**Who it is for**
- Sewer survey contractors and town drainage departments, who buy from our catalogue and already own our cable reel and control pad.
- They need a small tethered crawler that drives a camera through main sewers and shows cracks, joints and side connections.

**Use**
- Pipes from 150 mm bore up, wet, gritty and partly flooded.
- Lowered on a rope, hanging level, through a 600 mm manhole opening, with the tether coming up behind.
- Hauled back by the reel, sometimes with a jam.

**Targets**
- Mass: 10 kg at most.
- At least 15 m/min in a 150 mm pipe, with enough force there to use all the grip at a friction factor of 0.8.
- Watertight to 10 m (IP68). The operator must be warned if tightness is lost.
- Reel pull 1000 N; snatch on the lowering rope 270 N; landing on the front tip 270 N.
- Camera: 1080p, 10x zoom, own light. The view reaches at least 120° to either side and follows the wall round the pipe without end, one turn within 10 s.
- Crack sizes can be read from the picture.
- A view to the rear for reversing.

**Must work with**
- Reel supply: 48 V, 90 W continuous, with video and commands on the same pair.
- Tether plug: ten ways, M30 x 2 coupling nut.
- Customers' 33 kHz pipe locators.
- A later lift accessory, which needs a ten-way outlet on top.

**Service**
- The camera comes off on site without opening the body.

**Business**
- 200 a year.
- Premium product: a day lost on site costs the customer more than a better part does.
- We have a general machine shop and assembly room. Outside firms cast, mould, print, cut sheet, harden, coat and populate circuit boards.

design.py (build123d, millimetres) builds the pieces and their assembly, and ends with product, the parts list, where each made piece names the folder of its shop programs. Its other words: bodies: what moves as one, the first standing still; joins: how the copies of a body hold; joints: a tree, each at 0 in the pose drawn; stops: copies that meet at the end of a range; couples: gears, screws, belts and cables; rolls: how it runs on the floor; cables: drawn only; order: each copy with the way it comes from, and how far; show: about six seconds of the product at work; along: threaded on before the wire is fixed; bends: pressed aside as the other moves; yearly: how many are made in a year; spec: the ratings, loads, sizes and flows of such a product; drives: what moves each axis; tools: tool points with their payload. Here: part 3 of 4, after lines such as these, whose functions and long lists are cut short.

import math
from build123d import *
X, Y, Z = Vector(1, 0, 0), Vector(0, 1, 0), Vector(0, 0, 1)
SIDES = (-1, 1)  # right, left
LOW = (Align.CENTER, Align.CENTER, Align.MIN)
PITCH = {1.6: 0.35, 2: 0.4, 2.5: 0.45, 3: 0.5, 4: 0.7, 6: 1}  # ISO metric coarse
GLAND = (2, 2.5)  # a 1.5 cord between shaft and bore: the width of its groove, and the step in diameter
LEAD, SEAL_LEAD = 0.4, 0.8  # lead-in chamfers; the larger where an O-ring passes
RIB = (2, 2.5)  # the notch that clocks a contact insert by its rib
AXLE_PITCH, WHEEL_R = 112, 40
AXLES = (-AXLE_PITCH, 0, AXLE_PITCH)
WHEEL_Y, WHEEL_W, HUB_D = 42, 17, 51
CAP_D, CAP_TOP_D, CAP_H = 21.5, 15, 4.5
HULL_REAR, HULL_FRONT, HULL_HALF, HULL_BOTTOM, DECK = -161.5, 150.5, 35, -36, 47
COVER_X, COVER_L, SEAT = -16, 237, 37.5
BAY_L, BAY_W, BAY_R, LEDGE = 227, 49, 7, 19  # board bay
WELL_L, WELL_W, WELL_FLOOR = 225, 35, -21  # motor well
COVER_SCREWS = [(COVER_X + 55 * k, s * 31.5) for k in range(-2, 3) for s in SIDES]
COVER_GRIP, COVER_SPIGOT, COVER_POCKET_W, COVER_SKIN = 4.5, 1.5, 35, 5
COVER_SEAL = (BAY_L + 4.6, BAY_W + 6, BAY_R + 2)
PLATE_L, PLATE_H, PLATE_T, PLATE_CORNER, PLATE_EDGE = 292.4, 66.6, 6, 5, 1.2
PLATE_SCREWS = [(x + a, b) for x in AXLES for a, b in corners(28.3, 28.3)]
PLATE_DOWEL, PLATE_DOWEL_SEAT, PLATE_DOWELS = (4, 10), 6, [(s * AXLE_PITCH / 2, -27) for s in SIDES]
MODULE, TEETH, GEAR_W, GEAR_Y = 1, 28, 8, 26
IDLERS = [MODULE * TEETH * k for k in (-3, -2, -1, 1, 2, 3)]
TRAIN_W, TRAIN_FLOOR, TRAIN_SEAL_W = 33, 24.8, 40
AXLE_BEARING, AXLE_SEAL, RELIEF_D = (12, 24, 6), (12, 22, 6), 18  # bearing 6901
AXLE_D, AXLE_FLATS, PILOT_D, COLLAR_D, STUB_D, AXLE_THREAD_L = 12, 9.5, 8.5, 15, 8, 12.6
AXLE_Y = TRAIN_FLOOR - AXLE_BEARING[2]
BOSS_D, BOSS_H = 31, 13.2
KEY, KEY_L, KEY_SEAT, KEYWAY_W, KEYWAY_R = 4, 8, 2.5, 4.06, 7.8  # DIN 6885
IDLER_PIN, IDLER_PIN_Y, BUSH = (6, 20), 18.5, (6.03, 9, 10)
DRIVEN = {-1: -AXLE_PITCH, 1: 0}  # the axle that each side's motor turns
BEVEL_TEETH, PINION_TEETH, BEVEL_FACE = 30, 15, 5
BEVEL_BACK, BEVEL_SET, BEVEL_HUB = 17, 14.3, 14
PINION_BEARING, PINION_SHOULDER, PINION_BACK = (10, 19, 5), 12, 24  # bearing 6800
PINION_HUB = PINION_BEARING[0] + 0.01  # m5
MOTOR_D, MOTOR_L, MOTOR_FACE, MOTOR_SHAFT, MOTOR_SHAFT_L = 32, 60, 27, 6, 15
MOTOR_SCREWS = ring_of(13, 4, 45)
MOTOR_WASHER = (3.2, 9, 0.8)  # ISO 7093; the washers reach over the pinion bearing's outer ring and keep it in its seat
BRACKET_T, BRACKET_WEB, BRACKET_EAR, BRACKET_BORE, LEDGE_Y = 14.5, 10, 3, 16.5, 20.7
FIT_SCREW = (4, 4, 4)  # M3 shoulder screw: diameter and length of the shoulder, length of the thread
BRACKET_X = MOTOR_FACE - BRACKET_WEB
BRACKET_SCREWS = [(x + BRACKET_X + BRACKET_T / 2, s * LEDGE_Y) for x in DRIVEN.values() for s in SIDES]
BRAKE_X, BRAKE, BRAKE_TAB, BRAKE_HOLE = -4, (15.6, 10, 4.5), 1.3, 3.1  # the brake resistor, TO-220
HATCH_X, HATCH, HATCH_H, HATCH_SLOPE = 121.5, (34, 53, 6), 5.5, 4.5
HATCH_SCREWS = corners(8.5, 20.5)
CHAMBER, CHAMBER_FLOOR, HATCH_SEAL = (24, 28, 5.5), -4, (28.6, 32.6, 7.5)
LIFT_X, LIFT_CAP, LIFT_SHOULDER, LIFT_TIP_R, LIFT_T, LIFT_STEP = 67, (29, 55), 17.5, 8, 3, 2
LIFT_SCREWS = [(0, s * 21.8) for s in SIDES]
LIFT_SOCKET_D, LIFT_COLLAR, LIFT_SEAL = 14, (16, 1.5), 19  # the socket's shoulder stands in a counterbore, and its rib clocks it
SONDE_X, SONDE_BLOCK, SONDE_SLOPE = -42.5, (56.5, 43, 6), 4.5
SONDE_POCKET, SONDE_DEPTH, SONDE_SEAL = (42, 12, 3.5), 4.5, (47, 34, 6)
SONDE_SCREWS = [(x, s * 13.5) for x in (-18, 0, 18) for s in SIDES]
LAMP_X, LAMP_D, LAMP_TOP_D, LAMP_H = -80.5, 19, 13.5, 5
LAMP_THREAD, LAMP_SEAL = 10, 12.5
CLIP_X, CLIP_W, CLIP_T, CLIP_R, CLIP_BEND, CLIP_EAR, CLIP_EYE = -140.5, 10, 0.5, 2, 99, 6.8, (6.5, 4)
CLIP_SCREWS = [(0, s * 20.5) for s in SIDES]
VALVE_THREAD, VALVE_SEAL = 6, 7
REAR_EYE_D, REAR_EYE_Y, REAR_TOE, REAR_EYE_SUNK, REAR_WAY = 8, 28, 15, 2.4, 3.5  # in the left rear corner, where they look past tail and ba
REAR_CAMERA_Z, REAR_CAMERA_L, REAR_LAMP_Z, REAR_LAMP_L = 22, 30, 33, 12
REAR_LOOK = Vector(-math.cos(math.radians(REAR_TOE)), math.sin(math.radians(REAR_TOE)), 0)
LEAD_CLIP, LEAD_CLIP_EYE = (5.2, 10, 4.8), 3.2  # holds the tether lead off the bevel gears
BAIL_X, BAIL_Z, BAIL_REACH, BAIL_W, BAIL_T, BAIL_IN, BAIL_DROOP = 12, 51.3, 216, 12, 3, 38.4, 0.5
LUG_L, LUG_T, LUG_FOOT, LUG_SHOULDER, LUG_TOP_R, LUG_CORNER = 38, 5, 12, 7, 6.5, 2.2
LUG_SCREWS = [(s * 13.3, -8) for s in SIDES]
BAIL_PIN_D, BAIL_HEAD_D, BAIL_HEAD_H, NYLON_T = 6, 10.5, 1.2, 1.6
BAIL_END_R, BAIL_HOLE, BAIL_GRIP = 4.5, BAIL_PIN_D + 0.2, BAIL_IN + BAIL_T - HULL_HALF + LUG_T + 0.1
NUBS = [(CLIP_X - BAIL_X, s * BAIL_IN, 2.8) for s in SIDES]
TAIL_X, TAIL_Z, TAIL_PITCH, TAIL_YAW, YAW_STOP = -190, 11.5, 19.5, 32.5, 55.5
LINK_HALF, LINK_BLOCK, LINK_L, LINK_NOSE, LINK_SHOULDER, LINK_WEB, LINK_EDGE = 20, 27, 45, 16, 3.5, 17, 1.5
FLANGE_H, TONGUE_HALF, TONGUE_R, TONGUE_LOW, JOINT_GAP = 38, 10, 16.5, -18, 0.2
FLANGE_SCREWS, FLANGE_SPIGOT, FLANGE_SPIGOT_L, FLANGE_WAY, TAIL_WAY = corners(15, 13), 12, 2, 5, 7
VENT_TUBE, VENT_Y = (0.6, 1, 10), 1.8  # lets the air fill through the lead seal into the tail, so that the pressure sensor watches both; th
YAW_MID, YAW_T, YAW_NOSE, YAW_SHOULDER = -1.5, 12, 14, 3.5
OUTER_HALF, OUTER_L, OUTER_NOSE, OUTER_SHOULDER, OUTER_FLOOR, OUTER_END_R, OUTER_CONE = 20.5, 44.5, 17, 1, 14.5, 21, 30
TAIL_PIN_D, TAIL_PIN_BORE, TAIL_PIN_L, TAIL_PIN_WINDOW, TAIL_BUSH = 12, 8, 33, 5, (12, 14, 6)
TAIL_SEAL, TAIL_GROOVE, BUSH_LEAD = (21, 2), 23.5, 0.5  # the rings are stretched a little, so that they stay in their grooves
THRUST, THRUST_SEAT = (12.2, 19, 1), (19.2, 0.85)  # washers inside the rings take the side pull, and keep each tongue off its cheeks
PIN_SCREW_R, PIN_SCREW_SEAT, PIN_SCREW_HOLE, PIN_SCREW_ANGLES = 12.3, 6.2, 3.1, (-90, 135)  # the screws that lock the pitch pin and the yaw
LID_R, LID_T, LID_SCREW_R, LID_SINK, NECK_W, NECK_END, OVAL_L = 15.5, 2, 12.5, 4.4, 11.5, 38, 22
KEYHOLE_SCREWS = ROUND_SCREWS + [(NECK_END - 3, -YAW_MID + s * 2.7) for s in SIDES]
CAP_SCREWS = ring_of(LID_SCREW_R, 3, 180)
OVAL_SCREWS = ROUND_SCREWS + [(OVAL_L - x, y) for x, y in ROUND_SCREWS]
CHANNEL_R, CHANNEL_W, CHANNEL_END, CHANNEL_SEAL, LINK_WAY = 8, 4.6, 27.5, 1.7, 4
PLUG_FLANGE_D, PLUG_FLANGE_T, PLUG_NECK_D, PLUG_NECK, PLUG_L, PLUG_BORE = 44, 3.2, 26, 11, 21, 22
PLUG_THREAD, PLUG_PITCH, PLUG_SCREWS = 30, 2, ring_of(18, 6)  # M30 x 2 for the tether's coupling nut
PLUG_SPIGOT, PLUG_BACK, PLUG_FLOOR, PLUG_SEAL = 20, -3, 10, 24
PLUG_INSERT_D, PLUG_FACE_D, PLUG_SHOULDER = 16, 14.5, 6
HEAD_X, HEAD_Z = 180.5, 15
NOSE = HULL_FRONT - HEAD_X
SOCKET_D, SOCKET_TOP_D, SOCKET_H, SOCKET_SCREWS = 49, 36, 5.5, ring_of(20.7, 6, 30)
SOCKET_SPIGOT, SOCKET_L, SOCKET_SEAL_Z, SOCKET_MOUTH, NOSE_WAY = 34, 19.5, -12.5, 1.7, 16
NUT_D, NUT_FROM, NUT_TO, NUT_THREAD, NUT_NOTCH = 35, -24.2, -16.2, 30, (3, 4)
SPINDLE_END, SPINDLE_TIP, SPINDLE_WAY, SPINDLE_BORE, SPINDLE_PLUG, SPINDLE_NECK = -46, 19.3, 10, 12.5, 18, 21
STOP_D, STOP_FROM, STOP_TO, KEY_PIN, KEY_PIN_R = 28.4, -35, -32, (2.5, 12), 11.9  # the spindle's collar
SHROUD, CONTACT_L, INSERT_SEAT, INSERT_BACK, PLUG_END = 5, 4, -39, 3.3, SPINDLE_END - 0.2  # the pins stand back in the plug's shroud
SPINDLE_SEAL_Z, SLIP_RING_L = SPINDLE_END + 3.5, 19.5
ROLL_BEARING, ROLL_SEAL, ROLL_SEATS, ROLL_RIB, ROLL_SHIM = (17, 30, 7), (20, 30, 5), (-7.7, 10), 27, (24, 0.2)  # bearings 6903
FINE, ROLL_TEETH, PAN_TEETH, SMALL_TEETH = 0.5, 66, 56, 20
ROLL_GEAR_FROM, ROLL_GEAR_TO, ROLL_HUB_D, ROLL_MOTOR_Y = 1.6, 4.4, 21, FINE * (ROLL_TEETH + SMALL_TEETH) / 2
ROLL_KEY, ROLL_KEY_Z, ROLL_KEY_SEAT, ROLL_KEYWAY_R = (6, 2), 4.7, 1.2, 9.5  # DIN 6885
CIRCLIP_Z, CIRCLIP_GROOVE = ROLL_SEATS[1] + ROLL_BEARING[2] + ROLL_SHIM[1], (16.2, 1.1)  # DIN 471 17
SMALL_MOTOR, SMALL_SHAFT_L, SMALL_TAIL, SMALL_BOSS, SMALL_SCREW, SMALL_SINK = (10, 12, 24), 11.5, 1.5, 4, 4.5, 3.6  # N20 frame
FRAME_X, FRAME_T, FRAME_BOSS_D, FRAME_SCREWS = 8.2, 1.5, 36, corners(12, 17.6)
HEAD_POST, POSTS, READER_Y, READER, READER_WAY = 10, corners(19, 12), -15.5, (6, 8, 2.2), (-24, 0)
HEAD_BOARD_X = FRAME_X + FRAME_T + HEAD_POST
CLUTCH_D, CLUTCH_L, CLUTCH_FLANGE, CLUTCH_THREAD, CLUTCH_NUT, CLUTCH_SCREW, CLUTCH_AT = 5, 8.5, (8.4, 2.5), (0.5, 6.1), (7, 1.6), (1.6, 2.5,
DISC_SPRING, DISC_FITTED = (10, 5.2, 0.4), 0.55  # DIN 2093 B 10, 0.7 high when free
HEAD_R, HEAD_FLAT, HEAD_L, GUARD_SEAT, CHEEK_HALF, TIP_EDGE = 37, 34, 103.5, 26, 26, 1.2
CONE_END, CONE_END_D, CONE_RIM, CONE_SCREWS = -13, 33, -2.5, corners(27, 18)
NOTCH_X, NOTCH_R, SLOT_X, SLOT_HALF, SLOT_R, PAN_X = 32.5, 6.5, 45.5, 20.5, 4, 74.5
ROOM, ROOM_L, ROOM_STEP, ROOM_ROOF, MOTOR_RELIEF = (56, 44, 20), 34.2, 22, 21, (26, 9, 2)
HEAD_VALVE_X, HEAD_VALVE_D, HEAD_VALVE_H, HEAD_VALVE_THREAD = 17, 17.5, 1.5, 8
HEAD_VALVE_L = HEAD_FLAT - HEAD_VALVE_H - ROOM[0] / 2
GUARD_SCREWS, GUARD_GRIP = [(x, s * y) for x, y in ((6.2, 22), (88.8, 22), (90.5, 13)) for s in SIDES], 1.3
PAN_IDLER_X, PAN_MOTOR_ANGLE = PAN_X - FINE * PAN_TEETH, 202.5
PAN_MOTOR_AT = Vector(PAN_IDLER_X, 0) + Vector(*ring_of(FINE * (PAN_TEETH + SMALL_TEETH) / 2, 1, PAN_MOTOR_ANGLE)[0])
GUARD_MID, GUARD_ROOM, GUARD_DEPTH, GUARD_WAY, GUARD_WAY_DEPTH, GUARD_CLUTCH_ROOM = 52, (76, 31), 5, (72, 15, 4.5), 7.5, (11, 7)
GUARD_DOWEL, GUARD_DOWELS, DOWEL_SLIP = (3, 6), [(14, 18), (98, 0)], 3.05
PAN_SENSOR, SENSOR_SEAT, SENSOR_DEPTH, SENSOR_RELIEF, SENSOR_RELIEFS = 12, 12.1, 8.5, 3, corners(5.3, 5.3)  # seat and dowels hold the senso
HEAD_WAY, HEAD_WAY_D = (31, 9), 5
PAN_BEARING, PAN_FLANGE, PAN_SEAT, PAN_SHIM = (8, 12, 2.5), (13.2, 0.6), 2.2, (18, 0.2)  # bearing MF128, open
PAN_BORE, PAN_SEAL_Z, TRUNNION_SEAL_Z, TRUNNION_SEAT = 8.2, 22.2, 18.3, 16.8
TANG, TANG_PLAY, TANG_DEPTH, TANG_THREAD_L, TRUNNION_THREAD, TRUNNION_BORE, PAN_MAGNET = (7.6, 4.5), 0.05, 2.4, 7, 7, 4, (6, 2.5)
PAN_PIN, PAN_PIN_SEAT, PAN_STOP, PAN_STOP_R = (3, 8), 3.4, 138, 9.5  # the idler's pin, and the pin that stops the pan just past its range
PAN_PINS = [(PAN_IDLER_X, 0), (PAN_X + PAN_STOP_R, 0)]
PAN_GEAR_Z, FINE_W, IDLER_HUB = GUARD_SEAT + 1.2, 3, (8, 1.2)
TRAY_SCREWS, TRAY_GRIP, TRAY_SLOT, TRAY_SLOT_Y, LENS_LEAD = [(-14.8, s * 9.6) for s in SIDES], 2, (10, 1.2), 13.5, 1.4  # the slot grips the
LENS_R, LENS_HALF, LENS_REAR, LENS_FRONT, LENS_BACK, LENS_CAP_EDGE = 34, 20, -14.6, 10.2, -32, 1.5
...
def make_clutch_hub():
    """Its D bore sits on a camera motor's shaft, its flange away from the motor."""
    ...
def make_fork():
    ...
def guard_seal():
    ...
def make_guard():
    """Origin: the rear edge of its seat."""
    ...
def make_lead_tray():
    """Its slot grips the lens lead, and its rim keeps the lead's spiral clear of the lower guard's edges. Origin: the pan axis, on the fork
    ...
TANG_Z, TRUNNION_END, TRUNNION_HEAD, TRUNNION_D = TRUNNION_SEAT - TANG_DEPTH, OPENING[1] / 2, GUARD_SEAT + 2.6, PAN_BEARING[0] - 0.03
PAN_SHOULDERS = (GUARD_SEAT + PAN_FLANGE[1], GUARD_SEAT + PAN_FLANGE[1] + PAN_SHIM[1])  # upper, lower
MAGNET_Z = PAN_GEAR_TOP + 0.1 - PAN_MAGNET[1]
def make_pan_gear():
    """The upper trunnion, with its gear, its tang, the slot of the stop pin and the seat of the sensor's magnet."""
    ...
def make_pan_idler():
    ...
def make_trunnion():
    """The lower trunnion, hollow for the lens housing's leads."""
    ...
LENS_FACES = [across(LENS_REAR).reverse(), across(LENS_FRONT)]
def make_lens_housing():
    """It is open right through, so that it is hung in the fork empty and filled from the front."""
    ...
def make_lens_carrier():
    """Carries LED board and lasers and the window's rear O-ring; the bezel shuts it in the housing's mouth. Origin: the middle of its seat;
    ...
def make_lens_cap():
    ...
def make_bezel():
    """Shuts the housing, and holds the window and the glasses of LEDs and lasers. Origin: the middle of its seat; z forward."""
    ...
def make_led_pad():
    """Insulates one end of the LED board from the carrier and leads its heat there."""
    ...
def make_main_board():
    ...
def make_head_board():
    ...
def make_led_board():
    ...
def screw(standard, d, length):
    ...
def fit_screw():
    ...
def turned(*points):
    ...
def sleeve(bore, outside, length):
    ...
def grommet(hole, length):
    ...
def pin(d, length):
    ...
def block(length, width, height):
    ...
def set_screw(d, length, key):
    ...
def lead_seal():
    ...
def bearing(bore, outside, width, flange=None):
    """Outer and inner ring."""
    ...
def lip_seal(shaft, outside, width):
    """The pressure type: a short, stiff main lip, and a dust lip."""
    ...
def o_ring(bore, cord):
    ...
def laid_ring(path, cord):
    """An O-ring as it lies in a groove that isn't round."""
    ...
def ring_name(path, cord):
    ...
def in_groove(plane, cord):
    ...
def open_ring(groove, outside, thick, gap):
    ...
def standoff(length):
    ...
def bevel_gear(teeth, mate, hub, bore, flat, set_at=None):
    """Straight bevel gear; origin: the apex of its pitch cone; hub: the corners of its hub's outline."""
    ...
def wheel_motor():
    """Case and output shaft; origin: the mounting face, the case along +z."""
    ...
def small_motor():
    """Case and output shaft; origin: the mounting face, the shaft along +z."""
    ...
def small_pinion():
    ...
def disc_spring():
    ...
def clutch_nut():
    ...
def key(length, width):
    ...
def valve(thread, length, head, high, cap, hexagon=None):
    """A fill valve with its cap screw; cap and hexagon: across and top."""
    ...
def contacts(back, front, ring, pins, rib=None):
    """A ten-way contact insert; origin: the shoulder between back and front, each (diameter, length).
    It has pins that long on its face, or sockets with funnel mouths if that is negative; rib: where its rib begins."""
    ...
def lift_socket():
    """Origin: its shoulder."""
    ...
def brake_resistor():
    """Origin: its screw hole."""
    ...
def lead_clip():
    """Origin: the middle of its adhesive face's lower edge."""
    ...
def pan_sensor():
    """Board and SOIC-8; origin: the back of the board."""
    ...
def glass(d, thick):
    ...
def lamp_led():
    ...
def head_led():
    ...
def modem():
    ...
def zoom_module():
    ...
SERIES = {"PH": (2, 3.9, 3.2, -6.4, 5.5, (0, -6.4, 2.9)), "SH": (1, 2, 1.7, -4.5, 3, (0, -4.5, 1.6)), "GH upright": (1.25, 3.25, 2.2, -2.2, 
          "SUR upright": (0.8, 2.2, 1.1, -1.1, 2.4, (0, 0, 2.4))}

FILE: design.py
# Reference: series, ways, x, y, turn
MAIN_SOCKETS = {"J1": ("PH", 4, -56, 0, -90), "J2": ("PH", 8, MAIN_NOTCH_X, 1, 0), "J3": ("PH", 8, 55, -6.4, 90), "J4": ("GH upright", 6, 45, 11, 90), "J5": ("GH upright", 5, 55, 11, 90),
                "J6": ("SH", 2, -5, 0, -90), "J7": ("SH", 2, -24, 0, -90), "J8": ("GH upright", 2, -54, 11, 90), "J9": ("GH upright", 4, 36, 11, 90), "J10": ("SH", 4, 25.5, -19, -90)}
HEAD_SOCKETS = {"J1": ("SH upright", 10, 9.5, 0, 90), "J2": ("SH upright", 2, 11, -12.5, 0), "J3": ("SH upright", 2, -17.5, -4.3, 90), "J4": ("SH upright", 4, -19, 3.5, 90), "J5": ("SH upright", 4, 7, 12.5, 0),
                "J6": ("SUR upright", 10, 1, -14, 0)}
LED_SOCKETS = {"LED plug": ("SUR upright", 10, SOCKET_WAY_Y, -2.5, 90), "Zoom plug": ("SH upright", 6, -SOCKET_WAY_Y, -2.5, 90)}


def socket(series, ways):
    pitch, more, back, front, high, _ = SERIES[series]
    with BuildPart() as p:
        with Locations((0, (back + front) / 2)):
            Box(pitch * ways + more, back - front, high, align=LOW)
        with Locations((0, front, high)):
            Box(pitch, 2, 1, mode=Mode.SUBTRACT)
    return p.part


def seat_of(board, entry):
    return board * Pos(entry[2], entry[3], BOARD_T) * Rot(0, 0, entry[4])


# Where everything stands
HULL = Pos(0, 0, WHEEL_R)
COVER = HULL * Pos(COVER_X, 0, SEAT)
BAIL = HULL * Pos(BAIL_X, 0, BAIL_Z)
TAIL = HULL * Pos(TAIL_X, 0, TAIL_Z)
INNER = TAIL * Rot(0, 0, 180) * Rot(0, -TAIL_PITCH, 0)
OUTER = INNER * Pos(LINK_L, 0, 0) * Rot(0, 0, TAIL_YAW)
PLUG = OUTER * across(OUTER_L).location
HEAD = HULL * Pos(HEAD_X, 0, HEAD_Z)
NECK = HEAD * across(0).location
LENS = HEAD * Pos(PAN_X, 0, 0)
BEZEL = LENS * across(LENS_FRONT).location
MAIN = HULL * Pos(MAIN_X, 0, BOARD_Z)
HEAD_PCB = NECK * Pos(0, 0, HEAD_BOARD_X)
CARRIER = LENS * across(CARRIER_X).location
LED_PCB = CARRIER * Pos(0, 0, CARRIER_T + LED_PAD_T)
LED_PLUGS = {name: LED_PCB * Pos(*entry[2:4]) * Rot(0, 0, entry[4]) * Rot(180, 0, 0) for name, entry in LED_SOCKETS.items()}
GUARDS = [HEAD * level(s * GUARD_SEAT, up=s).location for s in (1, -1)]
TRAY = GUARDS[1] * Pos(PAN_X, 0)
FLIP = Rot(180, 0, 0)
TOOTH = 360 / TEETH
WHEELS = [(s, x) for s in SIDES for x in AXLES]
DRIVE_WHEELS = [(s, DRIVEN[s]) for s in SIDES]
PLAIN_WHEELS = [w for w in WHEELS if w not in DRIVE_WHEELS]
IDLER_PLACES = [(s, x) for s in SIDES for x in IDLERS]
ROLL_MOTOR = NECK * Pos(ROLL_MOTOR_Y, 0, FRAME_TOP) * FLIP
PAN_MOTOR = HEAD * Pos(PAN_MOTOR_AT + Z * ROOM_ROOF)
SMALL_MOTORS = [ROLL_MOTOR, PAN_MOTOR]
SMALL_SHAFTS = [ROLL_MOTOR * Rot(0, 0, 180 / SMALL_TEETH), PAN_MOTOR * Rot(0, 0, PAN_MOTOR_ANGLE + 180 / SMALL_TEETH)]
CLUTCHES = [shaft * Pos(0, 0, at) * Rot(0, 180, 0) for shaft, at in zip(SMALL_SHAFTS, CLUTCH_AT)]
CLUTCH_SPRINGS = (CLUTCH_FLANGE[1] + FINE_W, CLUTCH_FLANGE[1] + FINE_W + 2 * DISC_FITTED)
TONGUES = [TAIL * face.location for face in PITCH_FACES] + [INNER * face.location for face in YAW_FACES]
TAIL_PINS = [TAIL * Rot(90, 0, 0), INNER * Pos(LINK_L, 0, YAW_MID) * Rot(0, 0, 135)]
PIN_SCREWS = [place * Plane(out * PIN_SCREW_R, z_dir=out).location for place, out in zip(TAIL_PINS, PIN_SCREW_WAYS)]
BAIL_FOLDED = BAIL * Rot(0, -BAIL_DROOP, 0)
CLIPPED_X = COVER_X - BAY_L / 2 + LEAD_CLIP_EYE
TAIL_LIDS = [INNER * FAR_CHEEK.location, OUTER * level(-OUTER_HALF, up=-1).location]


def deck(x, y=0, z=0):
    return HULL * Pos(x, y, DECK + z)


def beside(s, y, x=0):
    return HULL * side_face(s, y, x).location


def wheel(s, x, y):
    """On an axle, y out from the middle plane; the front wheels stand a tooth further round."""
    return beside(s, y, x) * Rot(0, 0, -TOOTH * (x > 0))


def idler(s, x, y):
    return beside(s, y, x) * Rot(0, 0, x / (MODULE * TEETH) * TOOTH / 2)


def motor(s, along):
    return HULL * across(DRIVEN[s] + along).location


def pinion(s, along):
    return motor(s, along) * Rot(0, 0, 180 / PINION_TEETH * (s > 0))


def pattern(place, points, z=0):
    return [place * Pos(x, y, z) for x, y in points]


def motor_fixings(out):
    return [p * FLIP for s in SIDES for p in pattern(motor(s, BRACKET_X - out), MOTOR_SCREWS)]


def lug(s, y):
    return BAIL * side_face(s, y).location


def sockets_of(series, ways):
    """Every place where a socket of that kind stands, with its board's name."""
    boards = (("Main board", MAIN, MAIN_SOCKETS), ("Head board", HEAD_PCB, HEAD_SOCKETS))
    return [(name, seat_of(board, entry)) for name, board, table in boards for entry in table.values() if entry[:2] == (series, ways)]


def plugged(series, ways):
    part = socket(series, ways)
    return [place * part for _, place in sockets_of(series, ways)]


SOCKET_NAMES = {("PH", 4): "Tether plug", ("PH", 8): "Motor plug", ("GH upright", 2): "Rear lamp plug", ("GH upright", 4): "Lift plug", ("GH upright", 5): "Modem plug", ("GH upright", 6): "Camera plug",
                ("SH", 2): "Deck plug", ("SH", 4): "Brake plug", ("SH upright", 4): "Sensor plug", ("SUR upright", 10): "Lens plug", ("SH upright", 10): "Slip ring plug", ("SH upright", 2): "Small motor plug"}
LAID = {"Plate seal": (oval(2 * AXLE_PITCH + TRAIN_SEAL_W, TRAIN_SEAL_W), 1.5), "Cover seal": (rounded(COVER_SEAL), 1.5), "Hatch seal": (rounded(HATCH_SEAL), 1.5), "Sonde seal": (rounded(SONDE_SEAL), 1.5),
        "Keyhole seal": (channel(CHANNEL_SEAL), 1), "Oval seal": (oval_seal(), 1), "Cone seal": (rounded(ROOM, 1.8), 1), "Guard seal": (guard_seal(), 1), "Lens seal": (oval(*LENS_ROOM, 1.8), 1)}

if __name__ == "__main__":
    side_plate, hub, tyre, wheel_cap, plain_axle, drive_axle = make_side_plate(), make_hub(), make_tyre(), make_wheel_cap(), make_axle(), make_drive_axle()
    axle_gear, idler_gear, motor_bracket, bail_lug, bail_pin = make_axle_gear(), make_idler(), make_motor_bracket(), make_bail_lug(), make_bail_pin()
    tail_pin, round_cover, guard = make_tail_pin(), make_round_cover(), make_guard()
    axle_bearing, roll_bearing, pan_bearing, big_motor, little_motor = bearing(*AXLE_BEARING), bearing(*ROLL_BEARING), bearing(*PAN_BEARING, PAN_FLANGE), wheel_motor(), small_motor()
    pinion_bearing = bearing(*PINION_BEARING)

    bevel_wheel = bevel_gear(BEVEL_TEETH, PINION_TEETH, [(BEVEL_HUB, BEVEL_BACK)], STUB_D, STUB_FLAT, BEVEL_SET)
    bevel_pinion = bevel_gear(PINION_TEETH, BEVEL_TEETH, [(PINION_SHOULDER, BRACKET_X), (PINION_HUB, BRACKET_X), (PINION_HUB, PINION_BACK, LEAD)], MOTOR_SHAFT, MOTOR_SHAFT / 2 - 0.5)
    insert_back = (SPINDLE_WAY - 0.1, INSERT_BACK)
    seals = {name: laid_ring(*ring) for name, ring in LAID.items()}

    def many(part, places):
        return [place * part for place in places]

    assembly = Compound(children=[
        HULL * make_hull(),  # Hull-1
        *many(side_plate, [beside(s, HULL_HALF) for s in SIDES]),  # Side plate
        *many(seals["Plate seal"], [beside(s, HULL_HALF) * in_groove(level(0, up=-1), 1.5) for s in SIDES]),  # Plate seal
        *many(screw("ISO4762", 3, 8), [p for s in SIDES for p in pattern(beside(s, HULL_HALF), PLATE_SCREWS, PLATE_T - 3)]),  # Plate screw
        *many(pin(*PLATE_DOWEL), [p for s in SIDES for p in pattern(beside(s, HULL_HALF), PLATE_DOWELS, -PLATE_DOWEL_SEAT)]),  # Plate dowel
        *many(axle_bearing[0], [beside(s, y, x) for y in (AXLE_Y, HULL_HALF) for s, x in WHEELS]),  # Axle bearing
        *many(axle_bearing[1], [beside(s, y, x) for y in (AXLE_Y, HULL_HALF) for s, x in WHEELS]),  # Axle bearing race
        *many(lip_seal(*AXLE_SEAL), [beside(s, HULL_HALF + BOSS_H - AXLE_SEAL[2], x) for s, x in WHEELS]),  # Axle seal
        *many(plain_axle, [wheel(s, x, AXLE_Y) for s, x in PLAIN_WHEELS]),  # Axle
        *many(drive_axle, [wheel(s, x, AXLE_Y) for s, x in DRIVE_WHEELS]),  # Drive axle
        *many(key(KEY_L, KEY), [wheel(s, x, AXLE_Y) * Plane((0, AXLE_D / 2 - KEY_SEAT, KEY_Z), x_dir=Z, z_dir=Y).location for s, x in WHEELS]),  # Key
        *many(axle_gear, [wheel(s, x, GEAR_Y) for s, x in WHEELS]),  # Axle gear
        *many(sleeve(AXLE_D + 0.05, 18, 1), [wheel(s, x, GEAR_Y + GEAR_W) for s, x in WHEELS]),  # Shim
        *many(sleeve(AXLE_D + 0.2, 28, 1), [wheel(s, x, HULL_HALF + BOSS_H + 0.05) for s, x in WHEELS]),  # Grit washer
        *many(hub, [wheel(s, x, WHEEL_Y) for s, x in WHEELS]),  # Hub
        *many(tyre, [wheel(s, x, WHEEL_Y) for s, x in WHEELS]),  # Tyre
        *many(wheel_cap, [wheel(s, x, WHEEL_Y + WHEEL_W) for s, x in WHEELS]),  # Wheel cap
        *many(screw("ISO10642", 6, 16), [wheel(s, x, WHEEL_Y + WHEEL_W + CAP_H) for s, x in WHEELS]),  # Wheel screw
        *many(pin(*IDLER_PIN), [beside(s, IDLER_PIN_Y, x) for s, x in IDLER_PLACES]),  # Idler pin
        *many(idler_gear, [idler(s, x, GEAR_Y) for s, x in IDLER_PLACES]),  # Idler
        *many(sleeve(*BUSH), [idler(s, x, TRAIN_FLOOR + 0.1) for s, x in IDLER_PLACES]),  # Idler bush
        *many(bevel_wheel, [wheel(s, x, 0) for s, x in DRIVE_WHEELS]),  # Bevel wheel
        *many(bevel_pinion, [pinion(s, 0) for s in SIDES]),  # Bevel pinion
        *many(set_screw(3, 3, 1.5), [wheel(s, x, BEVEL_SET) * side_face(1, STUB_FLAT + 3).location for s, x in DRIVE_WHEELS]),  # Set screw
        *many(pinion_bearing[0], [motor(s, BRACKET_X) for s in SIDES]),  # Pinion bearing
        *many(pinion_bearing[1], [motor(s, BRACKET_X) for s in SIDES]),  # Pinion bearing race
        *many(motor_bracket, [motor(s, BRACKET_X) for s in SIDES]),  # Motor bracket
        *many(big_motor[0], [motor(s, MOTOR_FACE) for s in SIDES]),  # Wheel motor
        *many(big_motor[1], [pinion(s, MOTOR_FACE) for s in SIDES]),  # Wheel motor shaft
        *many(sleeve(*MOTOR_WASHER), motor_fixings(0)),  # Motor washer
        *many(screw("ISO7380", 3, 16), motor_fixings(MOTOR_WASHER[2])),  # Motor screw
        *many(fit_screw(), pattern(HULL, BRACKET_SCREWS, LEDGE + BRACKET_EAR)),  # Bracket screw
        HULL * Pos(BRAKE_X, 0, WELL_FLOOR) * brake_resistor(),  # Brake resistor-1
        HULL * Pos(BRAKE_X, 0, WELL_FLOOR + BRAKE_TAB) * screw("ISO7045", 3, 6),  # Brake screw-1
        HULL * Pos(GAP_PAD_X, -(WELL_W + BAY_W) / 4, LEDGE) * block(*GAP_PAD, BOARD_POST),  # Gap pad-1
        HULL * Pos(CLIPPED_X - LEAD_CLIP_EYE, 0, LEDGE + 0.2) * lead_clip(),  # Lead clip-1
        *many(standoff(BOARD_POST), pattern(MAIN, MAIN_HOLES, -BOARD_POST) + pattern(HULL * Pos(MODEM_X, 0), MODEM_HOLES, LEDGE)),  # Standoff
        MAIN * make_main_board(),  # Main board-1
        HULL * Pos(MODEM_X, 0, BOARD_Z) * modem(),  # Modem-1
        *many(screw("ISO7045", 2.5, 5), pattern(MAIN, MAIN_HOLES, BOARD_T) + pattern(HULL * Pos(MODEM_X, 0, BOARD_Z), MODEM_HOLES, BOARD_T) + pattern(HEAD_PCB, POSTS, BOARD_T)),  # Board screw
        *plugged("PH", 4),  # Tether plug
        *plugged("PH", 8),  # Motor plug
        *plugged("GH upright", 2),  # Rear lamp plug
        *plugged("GH upright", 4),  # Lift plug
        *plugged("GH upright", 6),  # Camera plug
        *plugged("GH upright", 5),  # Modem plug
        *plugged("SH", 2),  # Deck plug
        *plugged("SH", 4),  # Brake plug
        HULL * Plane(rear_eye(REAR_CAMERA_Z, 0), z_dir=-REAR_LOOK).location * pin(REAR_EYE_D - 0.1, REAR_CAMERA_L),  # Rear camera-1
        HULL * Plane(rear_eye(REAR_LAMP_Z, 0), z_dir=-REAR_LOOK).location * pin(REAR_EYE_D - 0.1, REAR_LAMP_L),  # Rear lamp-1
        *many(block(*DESICCANT), [HULL * Pos(HATCH_X, 0, CHAMBER_FLOOR) * Rot(0, 0, 90), GUARDS[1] * Pos(HEAD_WAY[0] + 1 + DESICCANT[0] / 2, 0, GUARD_WAY_DEPTH - DESICCANT[2])]),  # Desiccant
        COVER * make_top_cover(),  # Top cover-1
        COVER * in_groove(level(0, up=-1), 1.5) * seals["Cover seal"],  # Cover seal-1
        *many(screw("ISO4762", 2.5, 10), pattern(HULL, COVER_SCREWS, SEAT + COVER_GRIP)),  # Cover screw
        deck(SONDE_X) * make_sonde_cover(),  # Sonde cover-1
        deck(SONDE_X, 0, SONDE_DEPTH - 8) * block(36, 9, 8),  # Sonde coil-1
        deck(SONDE_X) * in_groove(Plane.XY, 1.5) * seals["Sonde seal"],  # Sonde seal-1
        *many(screw("TAPPING", 2.2, 9.5), [p * FLIP for p in pattern(deck(SONDE_X), SONDE_SCREWS, -COVER_SKIN)]),  # Sonde screw
        deck(LAMP_X) * make_lamp_bezel(),  # Lamp bezel-1
        deck(LAMP_X, 0, -4) * lamp_led(),  # Pressure lamp-1
        deck(LAMP_X) * in_groove(Plane.XY, 1.5) * o_ring(LAMP_SEAL, 1.5),  # Lamp seal-1
        deck(LIFT_X, 0, -LIFT_COLLAR[1]) * lift_socket(),  # Lift socket-1
        deck(LIFT_X) * make_lift_cap(),  # Lift cap-1
        deck(LIFT_X) * in_groove(Plane.XY, 1.5) * o_ring(LIFT_SEAL, 1.5),  # Lift seal-1
        *many(screw("ISO10642", 3, 10), pattern(deck(LIFT_X), LIFT_SCREWS, LIFT_STEP + LIFT_T)),  # Lift cap screw
        deck(HATCH_X) * make_front_hatch(),  # Front hatch-1
        deck(HATCH_X) * in_groove(Plane.XY, 1.5) * seals["Hatch seal"],  # Hatch seal-1
        *many(screw("ISO4762", 3, 8), pattern(deck(HATCH_X), HATCH_SCREWS, HATCH_H - 3)),  # Hatch screw
        deck(CLIP_X) * in_groove(Plane.XY, 1) * o_ring(VALVE_SEAL, 1),  # Valve seal-1
        deck(CLIP_X) * make_bail_clip(),  # Bail clip-1
        *many(screw("ISO7045", 3, 6), pattern(deck(CLIP_X), CLIP_SCREWS, CLIP_T)),  # Clip screw
        deck(CLIP_X, 0, CLIP_T) * valve(VALVE_THREAD, 7.5, 11, 2, (7, 3.5)),  # Hull valve-1
        BAIL_FOLDED * make_bail(),  # Bail-1
        *many(make_bail_nub(), [BAIL_FOLDED * Plane(at, z_dir=-s * Y).location for s, at in zip(SIDES, NUBS)]),  # Bail nub
        *many(bail_lug, [lug(s, HULL_HALF - LUG_T) for s in SIDES]),  # Bail lug
        *many(screw("ISO4762", 3, 10), [p for s in SIDES for p in pattern(lug(s, HULL_HALF), LUG_SCREWS)]),  # Lug screw
        *many(bail_pin, [lug(s, BAIL_IN + BAIL_T) for s in SIDES]),  # Bail pin
        *many(sleeve(6.4, 12, NYLON_T), [lug(s, HULL_HALF + 0.05 + k * (NYLON_T + 0.05)) for s in SIDES for k in (0, 1)]),  # Bail washer
        *many(open_ring(4, 9, 0.7, 3.3), [lug(s, BAIL_IN + BAIL_T - BAIL_GRIP - 0.72) * Rot(0, 0, -90) for s in SIDES]),  # E-clip
        TAIL * make_tail_bracket(),  # Tail bracket-1
        TAIL * in_groove(across(FLANGE_BACK), 1.5) * o_ring(FLANGE_SPIGOT + 4, 1.5),  # Bracket seal-1
        *many(screw("ISO4762", 4, 12), [p * FLIP for p in pattern(TAIL * across(LINK_HALF + 4.2).location, FLANGE_SCREWS)]),  # Tail screw
        HULL * across(HULL_REAR + FLANGE_SPIGOT_L).location * Pos(0, TAIL_Z) * lead_seal(),  # Lead seal-1
        HULL * across(HULL_REAR + FLANGE_SPIGOT_L).location * Pos(0, TAIL_Z + VENT_Y) * sleeve(*VENT_TUBE),  # Vent tube-1
        INNER * make_inner_link(),  # Inner link-1
        OUTER * make_outer_link(),  # Outer link-1
        *many(tail_pin, TAIL_PINS),  # Tail pin
        *many(screw("ISO7380", 3, 8), PIN_SCREWS),  # Pin screw
        *many(grommet(TAIL_PIN_WINDOW, 2), [p * across(3.4).location for p in TAIL_PINS]),  # Pin grommet
        *many(sleeve(TAIL_BUSH[0], TAIL_BUSH[1] + 0.05, TAIL_BUSH[2]), [INNER * side_face(s, TONGUE_HALF + 0.4).location for s in SIDES] + [OUTER * level(YAW_MID + s * (TAIL_PIN_L / 2 - TAIL_BUSH[2] - 0.1), up=s).location for s in SIDES]),  # Tail bush
        *many(o_ring(*TAIL_SEAL), [p * in_groove(Plane.XY, TAIL_SEAL[1]) for p in TONGUES]),  # Tail seal
        *many(sleeve(*THRUST), [p * Pos(0, 0, -THRUST_SEAT[1]) for p in TONGUES]),  # Thrust washer
        INNER * NEAR_CHEEK.location * make_keyhole_cover(),  # Keyhole cover-1
        INNER * in_groove(NEAR_CHEEK, 1) * seals["Keyhole seal"],  # Keyhole seal-1
        OUTER * Pos(0, 0, OVAL_SEAT) * make_oval_cover(),  # Oval cover-1
        OUTER * in_groove(level(OVAL_SEAT), 1) * seals["Oval seal"],  # Oval seal-1
        *many(round_cover, TAIL_LIDS),  # Round cover
        *many(o_ring(2 * CHANNEL_R + 2 * CHANNEL_SEAL - 1, 1), [p * in_groove(Plane.XY, 1) for p in TAIL_LIDS]),  # Round seal
        *many(screw("ISO7046", 2, 6), pattern(INNER * NEAR_CHEEK.location, KEYHOLE_SCREWS, LID_T) + [q for p in TAIL_LIDS for q in pattern(p, CAP_SCREWS, LID_T)] + pattern(OUTER, OVAL_SCREWS, OUTER_HALF)),  # Lid screw
        PLUG * make_connector_shell(),  # Connector shell-1
        PLUG * Pos(0, 0, PLUG_SHOULDER) * contacts((PLUG_INSERT_D - 0.1, PLUG_SHOULDER - PLUG_BACK), (PLUG_FACE_D - 0.1, PLUG_FLOOR - PLUG_SHOULDER), 5.8, 8.5, PLUG_BACK - PLUG_SHOULDER),  # Tether contacts-1
        PLUG * in_groove(Plane.XY, 1.5) * o_ring(PLUG_SEAL, 1.5),  # Connector seal-1
        *many(screw("ISO7380", 3, 8), pattern(PLUG, PLUG_SCREWS, PLUG_FLANGE_T)),  # Connector screw
        NECK * Pos(0, 0, NOSE) * make_nose_socket(),  # Nose socket-1
        NECK * Pos(0, 0, NOSE + SOCKET_SEAL_Z) * o_ring(SOCKET_SPIGOT - GLAND[1], 1.5),  # Socket seal-1
        NECK * Pos(0, 0, PLUG_END) * contacts(insert_back, (SPINDLE_BORE - 0.3, SHROUD), 4, -CONTACT_L - 0.3, 0.1 - RIB[1]),  # Nose contacts-1
        *many(screw("ISO4762", 2.5, 8), pattern(NECK, SOCKET_SCREWS, NOSE + 2)),  # Socket screw
        NECK * make_spindle(),  # Spindle-1
        NECK * Pos(0, 0, INSERT_SEAT) * Rot(0, 180, 0) * contacts(insert_back, (SPINDLE_BORE - 0.1, INSERT_SEAT - SPINDLE_END - SHROUD), 4, CONTACT_L, 0.1 - RIB[1]),  # Camera contacts-1
        NECK * Pos(0, 0, SPINDLE_SEAL_Z) * o_ring(SPINDLE_PLUG - GLAND[1], 1.5),  # Spindle seal-1
        NECK * Pos(0, KEY_PIN_R, STOP_TO - KEY_PIN[1]) * pin(*KEY_PIN),  # Key pin-1
        NECK * make_lock_nut(),  # Lock nut-1
        NECK * make_neck_ring(),  # Neck ring-1
        NECK * make_rear_cone(),  # Rear cone-1
        NECK * Pos(0, 0, CONE_END + ROLL_SEAL[2]) * FLIP * lip_seal(*ROLL_SEAL),  # Roll seal-1
        *many(roll_bearing[0], [NECK * Pos(0, 0, z) for z in ROLL_SEATS]),  # Roll bearing
        *many(roll_bearing[1], [NECK * Pos(0, 0, z) for z in ROLL_SEATS]),  # Roll bearing race
        NECK * make_roll_gear(),  # Roll gear-1
        NECK * roll_keyseat().location * key(*ROLL_KEY),  # Roll key-1
        NECK * Pos(0, 0, CIRCLIP_Z - ROLL_SHIM[1]) * sleeve(ROLL_BEARING[0] + 0.05, *ROLL_SHIM),  # Roll shim-1
        NECK * Pos(0, 0, CIRCLIP_Z + 0.05) * Rot(0, 0, 90) * open_ring(CIRCLIP_GROOVE[0], 20.6, 1, 3),  # Circlip-1
        NECK * Pos(0, 0, ROLL_GEAR_TO) * sleeve(27, 31, 1),  # Magnet ring-1
        NECK * Pos(0, 0, SPINDLE_TIP - SLIP_RING_L) * turned((0, 0), (SPINDLE_BORE - 0.1, 0), (SPINDLE_BORE - 0.1, SLIP_RING_L), (5.1, SLIP_RING_L), (5.1, 14), (0, 14)),  # Slip ring-1
        NECK * Pos(0, 0, SPINDLE_TIP - 5.4) * pin(5, 8),  # Slip ring rotor-1
        HEAD_PCB * Pos(0, 0, -0.2) * sleeve(5, HEAD_BOARD_EYE, 2),  # Rotor grommet-1
        *many(standoff(HEAD_POST), pattern(NECK, POSTS, FRAME_TOP)),  # Head standoff
        NECK * make_motor_plate(),  # Motor plate-1
        *many(screw("ISO4762", 3, 14), pattern(NECK, FRAME_SCREWS, FRAME_TOP)),  # Motor plate screw
        NECK * Pos(READER_Y, 0, FRAME_X - READER[2]) * block(*READER),  # Roll sensor-1
        *many(little_motor[0], SMALL_MOTORS),  # Camera motor
        *many(little_motor[1], SMALL_SHAFTS),  # Camera motor shaft
        *many(make_clutch_hub(), CLUTCHES),  # Clutch hub
        *many(set_screw(*CLUTCH_SCREW), [p * Pos(0, 0, CLUTCH_FLANGE[1] / 2) * side_face(1, 1 + CLUTCH_SCREW[1]).location for p in CLUTCHES]),  # Clutch screw
        *many(small_pinion(), [p * Pos(0, 0, CLUTCH_FLANGE[1]) for p in CLUTCHES]),  # Camera pinion
        *many(disc_spring(), [p * q for p in CLUTCHES for q in (Pos(0, 0, CLUTCH_SPRINGS[0]), Pos(0, 0, CLUTCH_SPRINGS[1]) * FLIP)]),  # Clutch spring
        *many(clutch_nut(), [p * Pos(0, 0, CLUTCH_SPRINGS[1]) for p in CLUTCHES]),  # Clutch nut
        *many(screw("ISO7046", 1.6, 4), [p * Pos(0, s * SMALL_SCREW, FRAME_T) for p in SMALL_MOTORS for s in SIDES]),  # Camera motor screw
        HEAD_PCB * make_head_board(),  # Head board-1
        *plugged("SH upright", 4),  # Sensor plug
        *plugged("SH upright", 10),  # Slip ring plug
        *plugged("SUR upright", 10),  # Lens plug
        *plugged("SH upright", 2),  # Small motor plug
        HEAD * make_fork(),  # Fork-1
        HEAD * in_groove(across(0).reverse(), 1) * seals["Cone seal"],  # Cone seal-1
        *many(screw("ISO4762", 2.5, 8), [p * FLIP for p in pattern(NECK, CONE_SCREWS, -2.2)]),  # Cone screw
        HEAD * side_face(-1, HEAD_FLAT - HEAD_VALVE_H, HEAD_VALVE_X).location * valve(HEAD_VALVE_THREAD, HEAD_VALVE_L, HEAD_VALVE_D - 0.2, HEAD_VALVE_H, (10.5, 4), (14, 3.5)),  # Head valve-1
        *many(guard, GUARDS),  # Guard
        *many(seals["Guard seal"], [p * in_groove(level(0, up=-1), 1) for p in GUARDS]),  # Guard seal
        *many(screw("ISO4762", 2.5, 5), [q for p in GUARDS for q in pattern(p, GUARD_SCREWS, GUARD_GRIP)]),  # Guard screw
        *many(pin(*GUARD_DOWEL), [q for p in GUARDS for q in pattern(p, GUARD_DOWELS, -PAN_PIN_SEAT)]),  # Guard dowel
        *many(pan_bearing[0], [p * Pos(PAN_X, 0, z - GUARD_SEAT - PAN_BEARING[2]) for p, z in zip(GUARDS, PAN_SHOULDERS)]),  # Pan bearing
        *many(pan_bearing[1], [p * Pos(PAN_X, 0, z - GUARD_SEAT - PAN_BEARING[2]) for p, z in zip(GUARDS, PAN_SHOULDERS)]),  # Pan bearing race
        TRAY * sleeve(PAN_BEARING[1] + 0.05, *PAN_SHIM),  # Pan shim-1
        TRAY * make_lead_tray(),  # Lead tray-1
        *many(screw("ISO7045", 2, 5), pattern(TRAY, TRAY_SCREWS, TRAY_GRIP)),  # Tray screw
        *many(pin(*PAN_PIN), pattern(GUARDS[0], PAN_PINS, -PAN_PIN_SEAT)),  # Pan pin
        *many(grommet(HEAD_WAY_D, 6), [p * Pos(*HEAD_WAY, -5.5) for p in GUARDS]),  # Fork grommet
        GUARDS[0] * Pos(PAN_IDLER_X, 0, 0.1) * Rot(0, 0, 180 / PAN_TEETH) * make_pan_idler(),  # Pan idler-1
        GUARDS[0] * Pos(PAN_X, 0, SENSOR_DEPTH) * FLIP * pan_sensor(),  # Pan sensor-1
        LENS * make_pan_gear(),  # Pan gear-1
        LENS * Pos(0, 0, TRUNNION_END) * FLIP * screw("ISO10642", 2.5, 8),  # Trunnion screw-1
        LENS * Pos(0, 0, MAGNET_Z) * pin(*PAN_MAGNET),  # Pan magnet-1
        LENS * FLIP * make_trunnion(),  # Trunnion-1
        LENS * Pos(0, 0, 1 - TRUNNION_HEAD) * grommet(TRUNNION_BORE, 13),  # Trunnion grommet-1
        LENS * make_lens_housing(),  # Lens housing-1
        *many(o_ring(PAN_BEARING[0], 1.5), [LENS * Pos(0, 0, s * PAN_SEAL_Z) for s in SIDES]),  # Pan seal
        *many(o_ring(PAN_BEARING[0], 1.5), [LENS * Pos(0, 0, s * TRUNNION_SEAL_Z) for s in SIDES]),  # Trunnion seal
        *many(seals["Lens seal"], [LENS * in_groove(face, 1) for face in LENS_FACES]),  # Lens seal
        LENS * make_lens_cap(),  # Lens cap-1
        *many(screw("ISO4762", 2.5, 10), [p * FLIP for p in pattern(LENS * across(LENS_REAR - LENS_CAP_GRIP).location, LENS_SCREWS)]),  # Lens cap screw
        LENS * across(0).location * zoom_module(),  # Zoom camera-1
        *many(screw("ISO7045", 2, 5), pattern(LENS * across(LENS_REAR + LENS_SPIGOT + 1.5).location, ZOOM_SCREWS)),  # Zoom screw
        CARRIER * make_lens_carrier(),  # Lens carrier-1
        BEZEL * make_bezel(),  # Bezel-1
        LENS * across(WINDOW_X).location * glass(WINDOW_D, WINDOW_T),  # Window-1
        *many(o_ring(WINDOW_SEAL, 1.5), [LENS * across(WINDOW_X + WINDOW_T / 2 + s * (WINDOW_T / 2 + CUSHION - 0.75)).location for s in SIDES]),  # Window seal
        *many(glass(*PORT), pattern(LENS * across(PORT_X).location, LEDS + LASERS)),  # Port glass
        *many(screw("ISO7380", 2.5, 10), pattern(BEZEL, LENS_SCREWS, BEZEL_T)),  # Bezel screw

        *many(pin(LASER[0] - 0.04, LASER[1]), pattern(LENS * across(LASER_BACK).location, LASERS)),  # Laser
        *many(make_led_pad(), [LED_PCB * Pos(0, 0, -LED_PAD_T) * Rot(0, 0, turn) for turn in (0, 180)]),  # LED pad
        LED_PCB * make_led_board(),  # LED board-1
        *many(head_led(), [p * Rot(0, 0, turn) for p, turn in zip(pattern(LED_PCB, LEDS, LED_BOARD_T), LED_TURNS)]),  # LED
        LED_PLUGS["LED plug"] * socket(*LED_SOCKETS["LED plug"][:2]),  # LED plug-1
        LED_PLUGS["Zoom plug"] * socket(*LED_SOCKETS["Zoom plug"][:2]),  # Zoom plug-1
        *many(screw("ISO7045", 2, 6), pattern(LED_PCB, LED_BOARD_HOLES, LED_BOARD_T)),  # LED board screw
        LED_PCB * Pos(0, 0, LED_BOARD_T) * sleeve(WINDOW_D, HOOD_D, LENS_FRONT + BEZEL_DEPTH - CARRIER_X - CARRIER_T - LED_PAD_T - LED_BOARD_T),  # Lens hood-1
    ])


def named(piece, *numbers):
    return [f"{piece}-{n}" for n in numbers]


def first(piece, count, start=1):
    return named(piece, *range(start, start + count))


def point(place, x=0, y=0, z=0):
    return [round(v, 3) for v in (place * Pos(x, y, z)).position]


def heading(place, x=0, y=0, z=0):
    return [round(v, 5) for v in ((place * Pos(x, y, z)).position - place.position).normalized()]


def made(material, finish, names, **more):
    return {n: {"folder": n.lower().replace(" ", "_"), "material": material, "finish": finish, **more} for n in names}


def bought(name, finish, material, grams=None, **more):
    return {"bought": name, "finish": finish, "material": material, **({"grams": grams} if grams else {}), **more}


def thread(male, d, pitch, start, end):
    return {"male": male, "d": d, "pitch": pitch, "from": list(start), "to": list(end)}


def post(length):
    return bought(f"hex standoff M2.5 x {length}, male and female", "brass", "brass C360", threads=[thread(True, 2.5, 0.45, (0, 0, 0), (0, 0, -5)), thread(False, 2.5, 0.45, (0, 0, length), (0, 0, length - 4.6))])


def bevel(teeth, grams, **more):
    return bought(f"bevel gear, module 1, {teeth} teeth, hardened, D bore", "blackened steel", "steel C45", grams, **more)


BLACK, STEEL, ALLOY, STAINLESS, NBR = "#1b1b1d anodised", "stainless steel", "aluminium 6061-T6", "stainless steel 304", "rubber NBR"
WHEEL_MOTOR = "brushless planetary gear motor 32 mm, 24 V 25 W, 33:1, 140 rpm, 1.3 N m, with Hall sensors"
CAMERA_MOTOR = "gear motor 12 mm, 12 V 1 W, 380:1, 30 rpm, 0.1 N m"
SLIP_RING = "capsule slip ring 12.4 mm, 12 ways, 2 A"
# Every screw in metal, the clutch nuts, the valves, the lamp bezel and the trunnion are set with medium threadlocker
SCREWS = {"Plate screw": "ISO4762 M3x8", "Wheel screw": "ISO10642 M6x16", "Set screw": "ISO4026 M3x3", "Motor screw": "ISO7380 M3x16", "Brake screw": "ISO7045 M3x6", "Board screw": "ISO7045 M2.5x5",
          "Cover screw": "ISO4762 M2.5x10", "Sonde screw": "TAPPING 2.2x9.5", "Lift cap screw": "ISO10642 M3x10", "Hatch screw": "ISO4762 M3x8", "Clip screw": "ISO7045 M3x6", "Lug screw": "ISO4762 M3x10",
          "Tail screw": "ISO4762 M4x12", "Connector screw": "ISO7380 M3x8", "Socket screw": "ISO4762 M2.5x8", "Clutch screw": "ISO4026 M1.6x2.5", "Cone screw": "ISO4762 M2.5x8", "Motor plate screw": "ISO4762 M3x14",
          "Guard screw": "ISO4762 M2.5x5", "Trunnion screw": "ISO10642 M2.5x8", "Lens cap screw": "ISO4762 M2.5x10", "Zoom screw": "ISO7045 M2x5", "Bezel screw": "ISO7380 M2.5x10", "LED board screw": "ISO7045 M2x6",
          "Tray screw": "ISO7045 M2x5", "E-clip": "DIN6799 4", "Guard dowel": "ISO2338 3x6", "Key pin": "ISO2338 2.5x12", "Pan pin": "ISO2338 3x8", "Plate dowel": "ISO2338 4x10"}
O_RINGS = {"Valve seal": (VALVE_SEAL, 1), "Lamp seal": (LAMP_SEAL, 1.5), "Lift seal": (LIFT_SEAL, 1.5), "Bracket seal": (FLANGE_SPIGOT + 4, 1.5), "Tail seal": TAIL_SEAL, "Round seal": (2 * CHANNEL_R + 2 * CHANNEL_SEAL - 1, 1),
           "Connector seal": (PLUG_SEAL, 1.5), "Socket seal": (SOCKET_SPIGOT - GLAND[1], 1.5), "Spindle seal": (SPINDLE_PLUG - GLAND[1], 1.5), "Pan seal": (PAN_BEARING[0], 1.5), "Trunnion seal": (PAN_BEARING[0], 1.5),
           "Window seal": (WINDOW_SEAL, 1.5)}

pieces = {
    **made(ALLOY, "aluminium", ["Hull", "Motor plate"]),
    **made(ALLOY, BLACK, ["Side plate", "Inner link", "Outer link", "Rear cone", "Fork", "Guard", "Lens housing", "Lens cap", "Lens carrier"]),
    **made(ALLOY, BLACK, ["Top cover"], threads=[thread(False, LAMP_THREAD, 1, (LAMP_X - COVER_X, 0, DECK - SEAT), (LAMP_X - COVER_X, 0, DECK - SEAT - COVER_SKIN))]),
    **made(ALLOY, BLACK, ["Lamp bezel"], threads=[thread(True, LAMP_THREAD, 1, (0, 0, -1.6), (0, 0, -COVER_SKIN))]),
    **made(STAINLESS, STEEL, ["Hub", "Wheel cap", "Lift cap", "Front hatch", "Bail lug", "Bail pin", "Bail nub", "Tail pin", "Keyhole cover", "Oval cover", "Round cover",
                              "Connector shell", "Neck ring", "Pan gear", "Bezel"]),
    **made("stainless steel 420", STEEL, ["Axle", "Drive axle", "Spindle"]),
    **made(STAINLESS, STEEL, ["Nose socket"], threads=[thread(False, NUT_THREAD, 1, (0, 0, SOCKET_H - SOCKET_MOUTH), (0, 0, STOP_FROM - NOSE + 2.5))]),
    **made("stainless steel 303", STEEL, ["Lock nut"], threads=[thread(True, NUT_THREAD, 1, (0, 0, NUT_FROM - 2), (0, 0, STOP_TO))]),
    **made(STAINLESS, STEEL, ["Trunnion"], threads=[thread(True, TRUNNION_THREAD, 0.75, (0, 0, TRUNNION_SEAT - 1.5), (0, 0, TRUNNION_END))]),
    **made(STAINLESS, "blackened steel", ["Tail bracket"]),
    **made("stainless spring steel 301", STEEL, ["Bail"]),  # half-hard strip
    **made("stainless spring steel 301", STEEL, ["Bail clip"], flexible=True),
    **made("steel C45", "blackened steel", ["Axle gear", "Idler", "Motor bracket"]),
    **made("brass C360", "brass", ["Roll gear", "Pan idler"]),
    **made("brass C360", "brass", ["Clutch hub"], threads=[thread(True, CLUTCH_D, CLUTCH_THREAD[0], (0, 0, CLUTCH_THREAD[1]), (0, 0, CLUTCH_L))]),
    **made("silicone", "grey rubber", ["LED pad"]),  # filled sheet that leads heat
    **made("ABS", "#1b1b1d plastic", ["Sonde cover"]),
    **made("PA12", "white plastic", ["Lead tray"]),
    **made("rubber NR", "black rubber", ["Tyre"]),
    **made("FR4", "green plastic", ["Main board", "Head board", "LED board"]),
    **{n: {"bought": size, "finish": STEEL, "material": STAINLESS} for n, size in SCREWS.items()},
    **{n: bought(f"ORING {bore:g}x{cord:g}", "black rubber", NBR) for n, (bore, cord) in O_RINGS.items()},
    **{n: bought(ring_name(*ring), "black rubber", NBR) for n, ring in LAID.items()},
    **{n: bought(f"JST {series} socket with keyed plug, {ways} ways", "white plastic", "PA6", 0.5) for (series, ways), n in [*SOCKET_NAMES.items(), *[(entry[:2], name) for name, entry in LED_SOCKETS.items()]]},
    **{n + part: {"bought": size} for n, size in (("Axle bearing", "BEARING 6901"), ("Pinion bearing", "BEARING 6800"), ("Roll bearing", "BEARING 6903")) for part in ("", " race")},
    **{"Pan bearing" + part: bought("flanged ball bearing MF128, open, 8 x 12 x 2.5", STEEL, "bearing steel 100Cr6") for part in ("", " race")},
    "Axle seal": bought("pressure shaft seal 12 x 22 x 6, NBR, short lip and dust lip, 10 bar, packed with grease", "black rubber", NBR),
    "Roll seal": bought("pressure shaft seal 20 x 30 x 5, NBR, short lip and dust lip, 10 bar, packed with grease", "black rubber", NBR),
    "Lid screw": bought("countersunk screw ISO 7046 M2 x 6, cross recess", STEEL, STAINLESS, threads=[thread(True, 2, PITCH[2], (0, 0, -1.2), (0, 0, -6))]),
    "Camera motor screw": bought("countersunk screw ISO 7046 M1.6 x 4, cross recess", STEEL, STAINLESS, threads=[thread(True, 1.6, PITCH[1.6], (0, 0, -1), (0, 0, -4))]),
    "Pin screw": bought("sealing button head screw M3 x 8, with an NBR ring in its head", STEEL, STAINLESS, threads=[thread(True, 3, PITCH[3], (0, 0, 0), (0, 0, -8))]),
    "Bracket screw": bought("shoulder screw 4 x 4, M3", STEEL, STAINLESS, threads=[thread(True, 3, PITCH[3], (0, 0, -FIT_SCREW[1]), (0, 0, -FIT_SCREW[1] - FIT_SCREW[2]))]),
    "Motor washer": bought("large washer ISO 7093 M3, 3.2 x 9 x 0.8", STEEL, STAINLESS),
    "Clutch nut": bought("thin nut M5 x 0.5, 7 across flats, 1.6 thick", STEEL, STAINLESS, threads=[thread(False, CLUTCH_D, CLUTCH_THREAD[0], (0, 0, 0), (0, 0, CLUTCH_NUT[1]))]),
    "Clutch spring": bought("disc spring DIN 2093 B 10, 10 x 5.2 x 0.4, free height 0.7", "blackened steel", "spring steel"),
    "Roll key": bought("parallel key DIN 6885 A 2 x 2 x 6", "steel", "steel C45"),
    "Roll shim": bought("shim ring DIN 988 17 x 24 x 0.2", "steel", "spring steel"),  # picked from 0.1 to 0.3 thick, so that the bearings run without play
    "Pan shim": bought("shim ring DIN 988 12 x 18 x 0.2", "steel", "spring steel"),  # picked from 0.1 to 0.4 thick, for 0.05 of end play at most
    "Brake resistor": bought("power resistor TO-220, 15 ohms 50 W, insulated tab, on leads", "black plastic", "bakelite", 2),
    "Gap pad": bought("soft thermal gap pad 28 x 6.5 x 8, 3 W/m K, self-adhesive", "grey rubber", "silicone"),  # drawn as the board squeezes it
    "Lead clip": bought("self-adhesive clip for a 2 mm lead", "white plastic", "PA6"),
    "Lens hood": bought("black foam ring 22 x 26 x 4, self-adhesive", "black rubber", "foam"),
    "Key": bought("parallel key DIN 6885 A 4 x 4 x 8", "steel", "steel C45"),
    "Shim": bought("shim ring DIN 988 12 x 18 x 1", "steel", "spring steel"),  # picked from 0.8 to 1.2 thick, for 0.1 of end play at most
    "Grit washer": bought("PTFE washer 12.2 x 28 x 1", "white plastic", "PTFE"),
    "Thrust washer": bought("acetal thrust washer 12.2 x 19 x 1, greased", "white plastic", "acetal (POM)"),
    "Lead seal": bought("ribbed silicone wire seal for a 7 mm bore, with a hole for each core and one for a 1 mm tube", "grey rubber", "silicone"),  # the cores' holes are drawn as one
    "Vent tube": bought("stainless steel capillary tube 0.6 x 1 x 10", STEEL, STAINLESS),
    "Idler pin": bought("hardened dowel pin ISO 8734 6 m6 x 20", "steel", "bearing steel 100Cr6"),
    **{n: bought(f"silicone sleeve grommet {size}", "black rubber", "silicone") for n, size in (("Pin grommet", "4 x 5 x 2"), ("Fork grommet", "4 x 5 x 6"), ("Trunnion grommet", "3 x 4 x 13, slit"))},
    "Rotor grommet": bought("rubber grommet 5 x 7 x 2", "black rubber", NBR),
    "Idler bush": bought(f"sintered bronze bush 6 x 9 x 10, oiled, sized to {BUSH[0]:g} by a mandrel once pressed in", "bronze", "sintered bronze"),
    "Bevel wheel": bevel(BEVEL_TEETH, 21, threads=[thread(False, 3, 0.5, (0, BEVEL_HUB / 2, BEVEL_SET), (0, STUB_FLAT, BEVEL_SET))]),
    "Bevel pinion": bevel(PINION_TEETH, 8),
    "Wheel motor": bought(WHEEL_MOTOR, "steel", "steel C45", 270, threads=[thread(False, 3, 0.5, (x, y, 0), (x, y, 6)) for x, y in MOTOR_SCREWS]),
    "Wheel motor shaft": bought(WHEEL_MOTOR, "steel", "steel C45", 5),
    "Standoff": post(BOARD_POST),
    "Head standoff": post(HEAD_POST),
    "Modem": bought("power-line modem module with Ethernet switch, USB host and serial bridge, 12 V 3 W", "blue plastic", "FR4", 25),
    "Rear camera": bought("sealed USB camera 8 x 30 with video encoder, 2 megapixels, 5 V 1 W", "black plastic", STAINLESS, 5),
    "Rear lamp": bought("sealed LED lamp 8 x 12 with driver, 12 V 1 W", "clear", STAINLESS, 3),
    "Desiccant": bought("silica gel pack 2 g, self-adhesive", "white plastic", "card", 2),
    "Sonde coil": bought("sonde coil on ferrite, potted with its series capacitor, tuned to 33 kHz, 48 ohms, 12 V 0.6 W", "copper", "copper", 12),
    "Pressure lamp": bought("green LED 5 mm with resistor, 12 V 20 mA, on leads", "clear", "acrylic", 0.3),
    "Lift socket": bought("sealed socket insert 16 mm with shoulder, rib and guide hole, 10 ways", "black plastic", "PBT-GF30", 4),
    "Tether contacts": bought("sealed pin insert 16 mm with shoulder and rib, 10 ways, 5 A", "bronze", "PBT-GF30", 7),
    "Nose contacts": bought("sealed socket insert 12.2 mm with shoulder and rib, 10 ways, 3 A", "black plastic", "PBT-GF30", 2),
    "Camera contacts": bought("sealed pin insert 12.4 mm with shoulder and rib, 10 ways, 3 A", "black plastic", "PBT-GF30", 2),
    "Hull valve": bought("air fill valve M6 with cap screw and bonded seal", STEEL, STAINLESS, threads=[thread(True, VALVE_THREAD, 1, (0, 0, 0), (0, 0, -7.5))]),
    "Head valve": bought("air fill valve M8 x 0.75 with cap screw and bonded seal", STEEL, STAINLESS, threads=[thread(True, HEAD_VALVE_THREAD, 0.75, (0, 0, 0), (0, 0, -HEAD_VALVE_L))]),
    "Bail washer": {"bought": "NYLON M6"},
    "Tail bush": bought("steel-backed plain bush with PTFE lining, 12 x 14 x 6", "steel", "steel DC01"),
    "Circlip": bought("circlip DIN 471 17 x 1", "blackened steel", "spring steel", flexible=True),
    "Magnet ring": bought("encoder magnet ring 27 x 31 x 1", "dark grey plastic", "PA6", 0.6),
    "Roll sensor": bought("off-axis magnetic angle sensor module, 3.3 V", "green plastic", "FR4", 0.3),
    "Pan sensor": bought("magnetic angle sensor module AS5600, 3.3 V", "green plastic", "FR4", 0.5),
    "Pan magnet": {"bought": "MAGNET 6x2.5"},  # magnetised across its diameter
    "Slip ring": bought(SLIP_RING, "black plastic", "PBT-GF30", 6),
    "Slip ring rotor": bought(SLIP_RING, "black plastic", "PBT-GF30", 1),
    "Camera motor": bought(CAMERA_MOTOR, "steel", "steel C45", 10, threads=[thread(False, 1.6, 0.35, (0, s * SMALL_SCREW, 0), (0, s * SMALL_SCREW, -3.2)) for s in SIDES]),
    "Camera motor shaft": bought(CAMERA_MOTOR, "steel", "steel C45", 0.6),
    "Camera pinion": bought("steel pinion, module 0.5, 20 teeth, 5 mm bore", "steel", "steel C45"),
    "Zoom camera": bought("zoom camera module 1080p, 10x, with video encoder, 12 V 2.5 W", "black plastic", "PC", 45),  # built to order for this head, and drawn as a block
    "Window": bought("toughened glass disc 22 x 2, coated against reflection", "clear", "glass"),
    "Port glass": bought("glass disc 4 x 1", "clear", "glass"),
    "Laser": bought("laser module 4 mm, 650 nm 1 mW, with driver, 12 V 0.2 W", "brass", "brass C360", 1),
    "LED": bought("white SMD LED with lens, PLCC-2, 3 V 60 mA", "clear", "acrylic", 0.1),
}

SIDE_NAMES = {-1: "right", 1: "left"}
WHEEL_NAMES = [f"{SIDE_NAMES[s]} {n} wheel" for s in SIDES for n in ("rear", "middle", "front")]
IDLER_NAMES = [f"{SIDE_NAMES[s]} idler {k}" for s in SIDES for k in range(1, 7)]
AXLE_COPIES = [f"Drive axle-{DRIVE_WHEELS.index(w) + 1}" if w in DRIVE_WHEELS else f"Axle-{PLAIN_WHEELS.index(w) + 1}" for w in WHEELS]
DRIVEN_NAMES = [WHEEL_NAMES[WHEELS.index(w)] for w in DRIVE_WHEELS]
BOARD_PLUGS = {board: [f"{name}-{k}" for kind, name in SOCKET_NAMES.items() for k, (owner, _) in enumerate(sockets_of(*kind), 1) if owner == board] for board in ("Main board", "Head board")}
